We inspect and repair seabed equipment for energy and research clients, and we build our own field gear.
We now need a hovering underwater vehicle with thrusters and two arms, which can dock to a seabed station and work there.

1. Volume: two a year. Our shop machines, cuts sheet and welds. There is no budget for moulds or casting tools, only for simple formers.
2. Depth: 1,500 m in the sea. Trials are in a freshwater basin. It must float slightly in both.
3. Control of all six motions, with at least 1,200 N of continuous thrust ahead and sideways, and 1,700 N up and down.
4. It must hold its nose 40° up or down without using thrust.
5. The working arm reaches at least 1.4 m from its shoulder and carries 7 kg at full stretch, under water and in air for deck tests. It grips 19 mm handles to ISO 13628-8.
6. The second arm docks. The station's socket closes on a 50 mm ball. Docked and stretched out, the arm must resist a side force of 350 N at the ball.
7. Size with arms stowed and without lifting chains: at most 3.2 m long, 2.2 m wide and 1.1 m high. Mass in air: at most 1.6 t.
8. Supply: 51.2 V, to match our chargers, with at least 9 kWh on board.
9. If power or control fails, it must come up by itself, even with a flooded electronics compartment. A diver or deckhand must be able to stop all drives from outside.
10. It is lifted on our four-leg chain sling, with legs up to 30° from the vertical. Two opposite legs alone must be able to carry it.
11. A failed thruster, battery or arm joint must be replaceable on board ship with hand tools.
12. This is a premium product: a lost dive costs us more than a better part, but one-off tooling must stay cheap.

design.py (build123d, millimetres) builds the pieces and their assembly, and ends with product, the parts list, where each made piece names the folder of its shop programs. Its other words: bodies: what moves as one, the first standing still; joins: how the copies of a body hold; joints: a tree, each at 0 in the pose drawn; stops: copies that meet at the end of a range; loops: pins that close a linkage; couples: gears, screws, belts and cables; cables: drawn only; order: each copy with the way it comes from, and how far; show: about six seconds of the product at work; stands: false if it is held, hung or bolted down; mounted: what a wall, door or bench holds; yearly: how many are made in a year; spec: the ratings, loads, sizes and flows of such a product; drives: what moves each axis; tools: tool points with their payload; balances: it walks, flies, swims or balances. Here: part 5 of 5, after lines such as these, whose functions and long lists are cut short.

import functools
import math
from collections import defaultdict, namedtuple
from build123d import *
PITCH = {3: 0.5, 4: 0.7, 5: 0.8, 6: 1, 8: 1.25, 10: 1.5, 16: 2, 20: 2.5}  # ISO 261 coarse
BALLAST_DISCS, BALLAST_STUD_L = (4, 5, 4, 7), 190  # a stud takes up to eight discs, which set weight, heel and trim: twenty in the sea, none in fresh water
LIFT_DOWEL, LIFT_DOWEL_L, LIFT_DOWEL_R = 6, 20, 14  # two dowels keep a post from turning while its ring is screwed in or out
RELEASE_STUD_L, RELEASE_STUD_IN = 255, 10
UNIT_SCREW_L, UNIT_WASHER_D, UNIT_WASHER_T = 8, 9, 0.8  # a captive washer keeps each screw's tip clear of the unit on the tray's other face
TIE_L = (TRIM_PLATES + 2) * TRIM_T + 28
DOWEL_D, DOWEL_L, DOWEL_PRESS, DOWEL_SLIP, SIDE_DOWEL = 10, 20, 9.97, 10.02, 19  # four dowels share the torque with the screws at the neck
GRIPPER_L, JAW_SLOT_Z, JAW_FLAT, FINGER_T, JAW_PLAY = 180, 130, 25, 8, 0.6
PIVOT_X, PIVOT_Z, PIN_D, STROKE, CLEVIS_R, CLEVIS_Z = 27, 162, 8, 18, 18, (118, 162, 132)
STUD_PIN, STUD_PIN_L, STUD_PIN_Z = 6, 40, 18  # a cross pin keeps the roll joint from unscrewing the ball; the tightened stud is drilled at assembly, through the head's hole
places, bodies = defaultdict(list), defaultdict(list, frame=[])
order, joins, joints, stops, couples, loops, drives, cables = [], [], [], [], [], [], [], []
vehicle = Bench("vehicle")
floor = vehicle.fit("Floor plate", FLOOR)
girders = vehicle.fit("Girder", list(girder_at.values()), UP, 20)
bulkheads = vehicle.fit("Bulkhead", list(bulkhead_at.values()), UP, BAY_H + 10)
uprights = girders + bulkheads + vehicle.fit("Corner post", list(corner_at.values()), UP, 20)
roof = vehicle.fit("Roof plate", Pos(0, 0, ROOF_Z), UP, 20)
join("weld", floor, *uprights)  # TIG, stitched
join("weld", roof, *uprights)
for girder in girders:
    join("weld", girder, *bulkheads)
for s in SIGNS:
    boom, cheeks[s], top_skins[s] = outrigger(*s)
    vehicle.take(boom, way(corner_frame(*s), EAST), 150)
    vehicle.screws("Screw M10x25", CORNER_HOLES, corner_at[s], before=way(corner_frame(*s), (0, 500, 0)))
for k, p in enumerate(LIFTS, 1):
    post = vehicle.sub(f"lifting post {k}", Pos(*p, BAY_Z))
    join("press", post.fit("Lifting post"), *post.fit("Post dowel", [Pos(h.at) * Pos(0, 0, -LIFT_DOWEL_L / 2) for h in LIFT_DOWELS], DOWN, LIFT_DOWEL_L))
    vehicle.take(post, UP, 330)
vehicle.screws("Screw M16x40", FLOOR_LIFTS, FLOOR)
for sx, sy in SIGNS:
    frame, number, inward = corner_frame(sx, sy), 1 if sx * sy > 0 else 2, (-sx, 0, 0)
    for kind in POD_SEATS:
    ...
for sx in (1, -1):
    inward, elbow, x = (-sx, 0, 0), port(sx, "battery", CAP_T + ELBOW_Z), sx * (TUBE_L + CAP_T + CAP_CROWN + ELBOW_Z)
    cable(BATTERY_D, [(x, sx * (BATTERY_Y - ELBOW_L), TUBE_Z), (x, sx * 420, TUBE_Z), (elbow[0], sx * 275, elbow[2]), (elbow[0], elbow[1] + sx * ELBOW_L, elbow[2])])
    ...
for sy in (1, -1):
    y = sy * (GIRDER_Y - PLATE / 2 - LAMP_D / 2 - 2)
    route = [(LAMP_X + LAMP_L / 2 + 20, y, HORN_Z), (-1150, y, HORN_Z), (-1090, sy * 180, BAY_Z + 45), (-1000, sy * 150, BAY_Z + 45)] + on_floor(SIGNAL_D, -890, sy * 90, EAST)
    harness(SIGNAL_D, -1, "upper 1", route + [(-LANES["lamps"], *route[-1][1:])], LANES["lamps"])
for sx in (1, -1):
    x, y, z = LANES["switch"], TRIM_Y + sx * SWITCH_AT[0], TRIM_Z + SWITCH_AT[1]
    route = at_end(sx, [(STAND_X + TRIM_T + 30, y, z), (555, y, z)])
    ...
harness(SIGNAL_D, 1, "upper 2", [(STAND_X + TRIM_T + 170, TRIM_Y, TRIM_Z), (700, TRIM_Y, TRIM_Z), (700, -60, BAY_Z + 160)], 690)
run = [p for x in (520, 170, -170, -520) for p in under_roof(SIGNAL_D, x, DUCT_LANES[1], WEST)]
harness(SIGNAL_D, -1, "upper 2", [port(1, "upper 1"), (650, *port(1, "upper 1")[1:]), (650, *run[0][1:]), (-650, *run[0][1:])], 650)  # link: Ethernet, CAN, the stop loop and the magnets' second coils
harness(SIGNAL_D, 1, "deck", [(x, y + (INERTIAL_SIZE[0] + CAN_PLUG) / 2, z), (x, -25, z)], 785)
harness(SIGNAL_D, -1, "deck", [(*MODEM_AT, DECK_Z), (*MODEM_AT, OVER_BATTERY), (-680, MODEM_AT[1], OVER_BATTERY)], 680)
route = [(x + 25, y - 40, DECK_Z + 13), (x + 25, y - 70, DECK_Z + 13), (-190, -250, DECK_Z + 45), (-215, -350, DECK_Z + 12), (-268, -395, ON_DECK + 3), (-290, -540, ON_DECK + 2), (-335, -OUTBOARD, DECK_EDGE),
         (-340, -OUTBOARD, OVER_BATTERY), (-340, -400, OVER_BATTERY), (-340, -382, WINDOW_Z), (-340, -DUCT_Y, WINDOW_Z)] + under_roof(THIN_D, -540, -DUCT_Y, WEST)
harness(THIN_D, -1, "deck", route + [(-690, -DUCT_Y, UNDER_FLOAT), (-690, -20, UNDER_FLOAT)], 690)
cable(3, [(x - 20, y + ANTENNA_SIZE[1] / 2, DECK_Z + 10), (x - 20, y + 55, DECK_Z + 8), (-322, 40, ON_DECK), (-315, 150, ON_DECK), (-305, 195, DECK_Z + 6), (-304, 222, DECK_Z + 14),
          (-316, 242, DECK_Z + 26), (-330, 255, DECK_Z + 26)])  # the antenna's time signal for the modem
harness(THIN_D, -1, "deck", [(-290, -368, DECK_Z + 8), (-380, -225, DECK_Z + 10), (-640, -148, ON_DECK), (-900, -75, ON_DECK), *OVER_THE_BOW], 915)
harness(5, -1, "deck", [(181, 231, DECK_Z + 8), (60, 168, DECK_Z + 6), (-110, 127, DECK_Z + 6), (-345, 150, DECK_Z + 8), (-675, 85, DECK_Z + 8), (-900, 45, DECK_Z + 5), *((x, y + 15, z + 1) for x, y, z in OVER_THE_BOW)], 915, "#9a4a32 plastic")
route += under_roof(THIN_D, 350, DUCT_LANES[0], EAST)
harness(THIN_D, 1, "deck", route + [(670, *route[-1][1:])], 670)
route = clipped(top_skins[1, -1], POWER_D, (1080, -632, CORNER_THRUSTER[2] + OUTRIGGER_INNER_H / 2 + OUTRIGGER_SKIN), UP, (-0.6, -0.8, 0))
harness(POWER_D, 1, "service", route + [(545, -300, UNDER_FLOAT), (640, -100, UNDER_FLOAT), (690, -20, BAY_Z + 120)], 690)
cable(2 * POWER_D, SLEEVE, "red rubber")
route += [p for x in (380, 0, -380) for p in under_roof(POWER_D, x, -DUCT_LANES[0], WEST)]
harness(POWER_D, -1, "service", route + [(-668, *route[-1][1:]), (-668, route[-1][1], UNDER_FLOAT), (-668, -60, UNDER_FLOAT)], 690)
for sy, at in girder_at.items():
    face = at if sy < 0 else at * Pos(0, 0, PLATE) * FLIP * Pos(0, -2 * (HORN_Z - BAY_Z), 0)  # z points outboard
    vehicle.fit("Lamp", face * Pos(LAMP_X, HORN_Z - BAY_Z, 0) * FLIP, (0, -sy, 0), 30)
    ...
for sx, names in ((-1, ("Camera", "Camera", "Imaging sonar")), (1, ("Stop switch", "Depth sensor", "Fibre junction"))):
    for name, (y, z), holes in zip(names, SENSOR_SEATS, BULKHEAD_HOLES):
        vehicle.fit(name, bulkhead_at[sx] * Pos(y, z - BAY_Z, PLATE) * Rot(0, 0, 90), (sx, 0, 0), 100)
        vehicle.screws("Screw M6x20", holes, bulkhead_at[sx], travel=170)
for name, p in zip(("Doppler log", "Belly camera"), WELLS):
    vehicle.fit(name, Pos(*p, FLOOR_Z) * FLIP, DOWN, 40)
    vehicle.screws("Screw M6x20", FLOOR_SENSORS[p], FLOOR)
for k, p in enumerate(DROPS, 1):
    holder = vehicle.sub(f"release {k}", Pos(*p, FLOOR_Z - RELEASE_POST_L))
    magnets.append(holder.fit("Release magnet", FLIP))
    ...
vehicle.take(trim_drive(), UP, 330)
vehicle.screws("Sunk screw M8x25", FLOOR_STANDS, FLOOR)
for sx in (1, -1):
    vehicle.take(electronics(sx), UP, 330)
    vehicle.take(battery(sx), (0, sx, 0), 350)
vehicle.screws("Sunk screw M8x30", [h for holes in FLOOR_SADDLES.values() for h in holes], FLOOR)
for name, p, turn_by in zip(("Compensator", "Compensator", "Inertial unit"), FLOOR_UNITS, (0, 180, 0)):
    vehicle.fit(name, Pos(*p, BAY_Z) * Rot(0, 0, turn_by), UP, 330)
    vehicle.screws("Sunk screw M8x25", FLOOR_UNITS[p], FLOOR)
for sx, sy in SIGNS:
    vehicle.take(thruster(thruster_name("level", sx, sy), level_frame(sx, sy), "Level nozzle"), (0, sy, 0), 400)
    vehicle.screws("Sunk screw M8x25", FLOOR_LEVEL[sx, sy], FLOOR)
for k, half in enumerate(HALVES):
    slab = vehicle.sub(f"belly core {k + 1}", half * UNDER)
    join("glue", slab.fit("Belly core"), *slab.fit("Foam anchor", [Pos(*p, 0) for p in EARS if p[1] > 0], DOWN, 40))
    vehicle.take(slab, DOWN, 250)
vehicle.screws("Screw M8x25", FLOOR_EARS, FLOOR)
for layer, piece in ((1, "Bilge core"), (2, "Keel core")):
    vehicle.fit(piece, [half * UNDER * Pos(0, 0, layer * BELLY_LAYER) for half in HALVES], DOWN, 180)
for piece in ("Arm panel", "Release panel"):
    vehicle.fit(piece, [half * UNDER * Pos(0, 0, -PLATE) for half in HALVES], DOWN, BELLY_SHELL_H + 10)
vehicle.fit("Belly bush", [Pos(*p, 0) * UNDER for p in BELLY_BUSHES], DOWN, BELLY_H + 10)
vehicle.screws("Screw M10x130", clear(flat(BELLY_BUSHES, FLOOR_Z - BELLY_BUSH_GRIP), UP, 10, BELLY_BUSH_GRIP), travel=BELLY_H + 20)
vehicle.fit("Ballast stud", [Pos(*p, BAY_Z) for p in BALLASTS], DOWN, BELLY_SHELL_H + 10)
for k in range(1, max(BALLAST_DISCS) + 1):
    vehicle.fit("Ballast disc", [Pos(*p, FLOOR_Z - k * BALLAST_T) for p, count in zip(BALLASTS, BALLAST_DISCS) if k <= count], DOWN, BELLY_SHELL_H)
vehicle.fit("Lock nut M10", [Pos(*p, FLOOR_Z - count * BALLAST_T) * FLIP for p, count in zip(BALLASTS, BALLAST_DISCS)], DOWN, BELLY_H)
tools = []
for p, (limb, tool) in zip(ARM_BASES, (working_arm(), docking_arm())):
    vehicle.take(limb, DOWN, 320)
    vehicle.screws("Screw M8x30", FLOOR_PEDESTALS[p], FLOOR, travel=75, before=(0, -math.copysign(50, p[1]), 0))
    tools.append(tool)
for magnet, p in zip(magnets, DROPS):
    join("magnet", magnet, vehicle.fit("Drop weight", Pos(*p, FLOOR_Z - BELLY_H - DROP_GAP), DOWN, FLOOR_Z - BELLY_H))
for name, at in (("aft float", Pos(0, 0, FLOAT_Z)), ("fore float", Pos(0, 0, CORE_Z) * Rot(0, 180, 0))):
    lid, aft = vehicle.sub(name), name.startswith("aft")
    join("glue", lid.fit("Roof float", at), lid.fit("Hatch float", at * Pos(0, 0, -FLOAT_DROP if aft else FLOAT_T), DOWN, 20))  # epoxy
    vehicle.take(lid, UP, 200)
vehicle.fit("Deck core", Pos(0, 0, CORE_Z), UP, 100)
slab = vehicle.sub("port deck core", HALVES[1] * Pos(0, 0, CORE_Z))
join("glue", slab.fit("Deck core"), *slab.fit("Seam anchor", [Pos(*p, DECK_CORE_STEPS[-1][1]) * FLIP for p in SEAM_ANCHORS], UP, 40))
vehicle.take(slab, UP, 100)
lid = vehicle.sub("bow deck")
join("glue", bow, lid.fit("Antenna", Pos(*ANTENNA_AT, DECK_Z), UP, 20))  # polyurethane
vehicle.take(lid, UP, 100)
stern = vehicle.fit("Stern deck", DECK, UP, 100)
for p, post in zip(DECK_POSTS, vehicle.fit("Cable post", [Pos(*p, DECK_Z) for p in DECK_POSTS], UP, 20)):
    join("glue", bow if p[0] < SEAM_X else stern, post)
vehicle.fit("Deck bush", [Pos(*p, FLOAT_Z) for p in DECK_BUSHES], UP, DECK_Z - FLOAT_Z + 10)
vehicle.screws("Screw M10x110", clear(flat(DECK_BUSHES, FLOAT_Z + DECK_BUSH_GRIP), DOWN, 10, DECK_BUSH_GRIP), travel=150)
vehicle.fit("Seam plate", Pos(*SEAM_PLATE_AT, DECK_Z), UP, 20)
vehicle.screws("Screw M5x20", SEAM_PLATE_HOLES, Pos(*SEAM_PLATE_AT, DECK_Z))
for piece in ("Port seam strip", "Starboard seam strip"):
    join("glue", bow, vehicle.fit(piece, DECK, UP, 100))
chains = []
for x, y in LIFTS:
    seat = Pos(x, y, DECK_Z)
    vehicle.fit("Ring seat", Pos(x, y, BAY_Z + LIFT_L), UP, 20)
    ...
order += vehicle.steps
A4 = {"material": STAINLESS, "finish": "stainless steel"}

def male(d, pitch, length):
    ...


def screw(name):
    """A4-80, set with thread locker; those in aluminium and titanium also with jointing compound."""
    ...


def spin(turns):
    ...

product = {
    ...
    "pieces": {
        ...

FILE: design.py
        "Neck O-ring": {"bought": "ORING 56x2"},
        "Actuator O-ring": {"bought": "ORING 38x2"},
        "Standoff": {"bought": "STANDOFF M3x12"},
        "Tie rod": {"bought": f"ROD M10x{TIE_L}", **A4},
        "Release stud": {"bought": f"ROD M6x{RELEASE_STUD_L}", **A4},
        "Ballast stud": {"bought": f"ROD M10x{BALLAST_STUD_L}", **A4},
        "Cross pin": {"bought": "ISO2338 8x32", **A4},
        "Ball pin": {"bought": f"ISO2338 {STUD_PIN}x{STUD_PIN_L}", **A4},
        "Dowel": {"bought": f"ISO2338 {DOWEL_D}x{DOWEL_L}", **A4},
        "Diamond pin": {"bought": f"diamond locating pin {DOWEL_D} x {DOWEL_L} with press-in shank, A4", **A4, "grams": 10},
        "Post dowel": {"bought": f"ISO2338 {LIFT_DOWEL}x{LIFT_DOWEL_L}", **A4},
        "Shoulder screw": {"bought": "shoulder screw ISO 7379 8 x 50, M6", **A4, "grams": 28, "threads": [{"male": True, "d": 6, "pitch": PITCH[6], "from": [0, 0, -2 * JAW_FLAT], "to": [0, 0, -2 * JAW_FLAT - 11]}]},
        **{f"Lock nut M{size}": {"bought": f"ISO7040 M{size}", **A4} for size in (5, 6, 10)},
        **{name: screw(name) for name in places if name.startswith(("Screw", "Sunk screw"))},
        "Screw M4x8": {"bought": "socket cap screw M4x8 with captive washer to ISO 10644, A4", **A4, "grams": 2, "threads": male(4, PITCH[4], UNIT_SCREW_L - UNIT_WASHER_T)},
    },
    "bodies": dict(bodies),
    "joins": joins,
    "joints": joints,
    "stops": stops,
    "couples": couples,
    "loops": loops,
    "drives": drives,
    "tools": tools,
    "cables": cables,
    "order": order,
    "balances": True,
    "stands": False,
    "mounted": chains,
    "show": [
        {"move": {**spin(1), "trim": 120, "work 2": -25, "dock 2": -30}, "seconds": 0.8},
        {"move": {**spin(3), "trim": 300, "work 2": -50, "work 3": -60, "dock 2": -60, "dock 3": -70}, "seconds": 1.2},
        {"move": {**spin(6), "work 1": 30, "work 3": -130, "work 4": 60, "work 5": 150, "grip": STROKE, "dock 1": -30, "dock 3": -140, "dock 4": 90}, "seconds": 2, "light": True},
        {"move": {**spin(8), "work 6": 90, "grip": 0, "trim": -100}, "seconds": 1.2},
        {"move": {**spin(11), "trim": 0, **{f"work {k}": 0 for k in range(1, 7)}, **{f"dock {k}": 0 for k in range(1, 5)}}, "seconds": 2.5},
    ],
    "spec": {"size": [2800, 2000, None], "grams": 1200000, "volts": 51.2},  # the mass in air is a round estimate
}
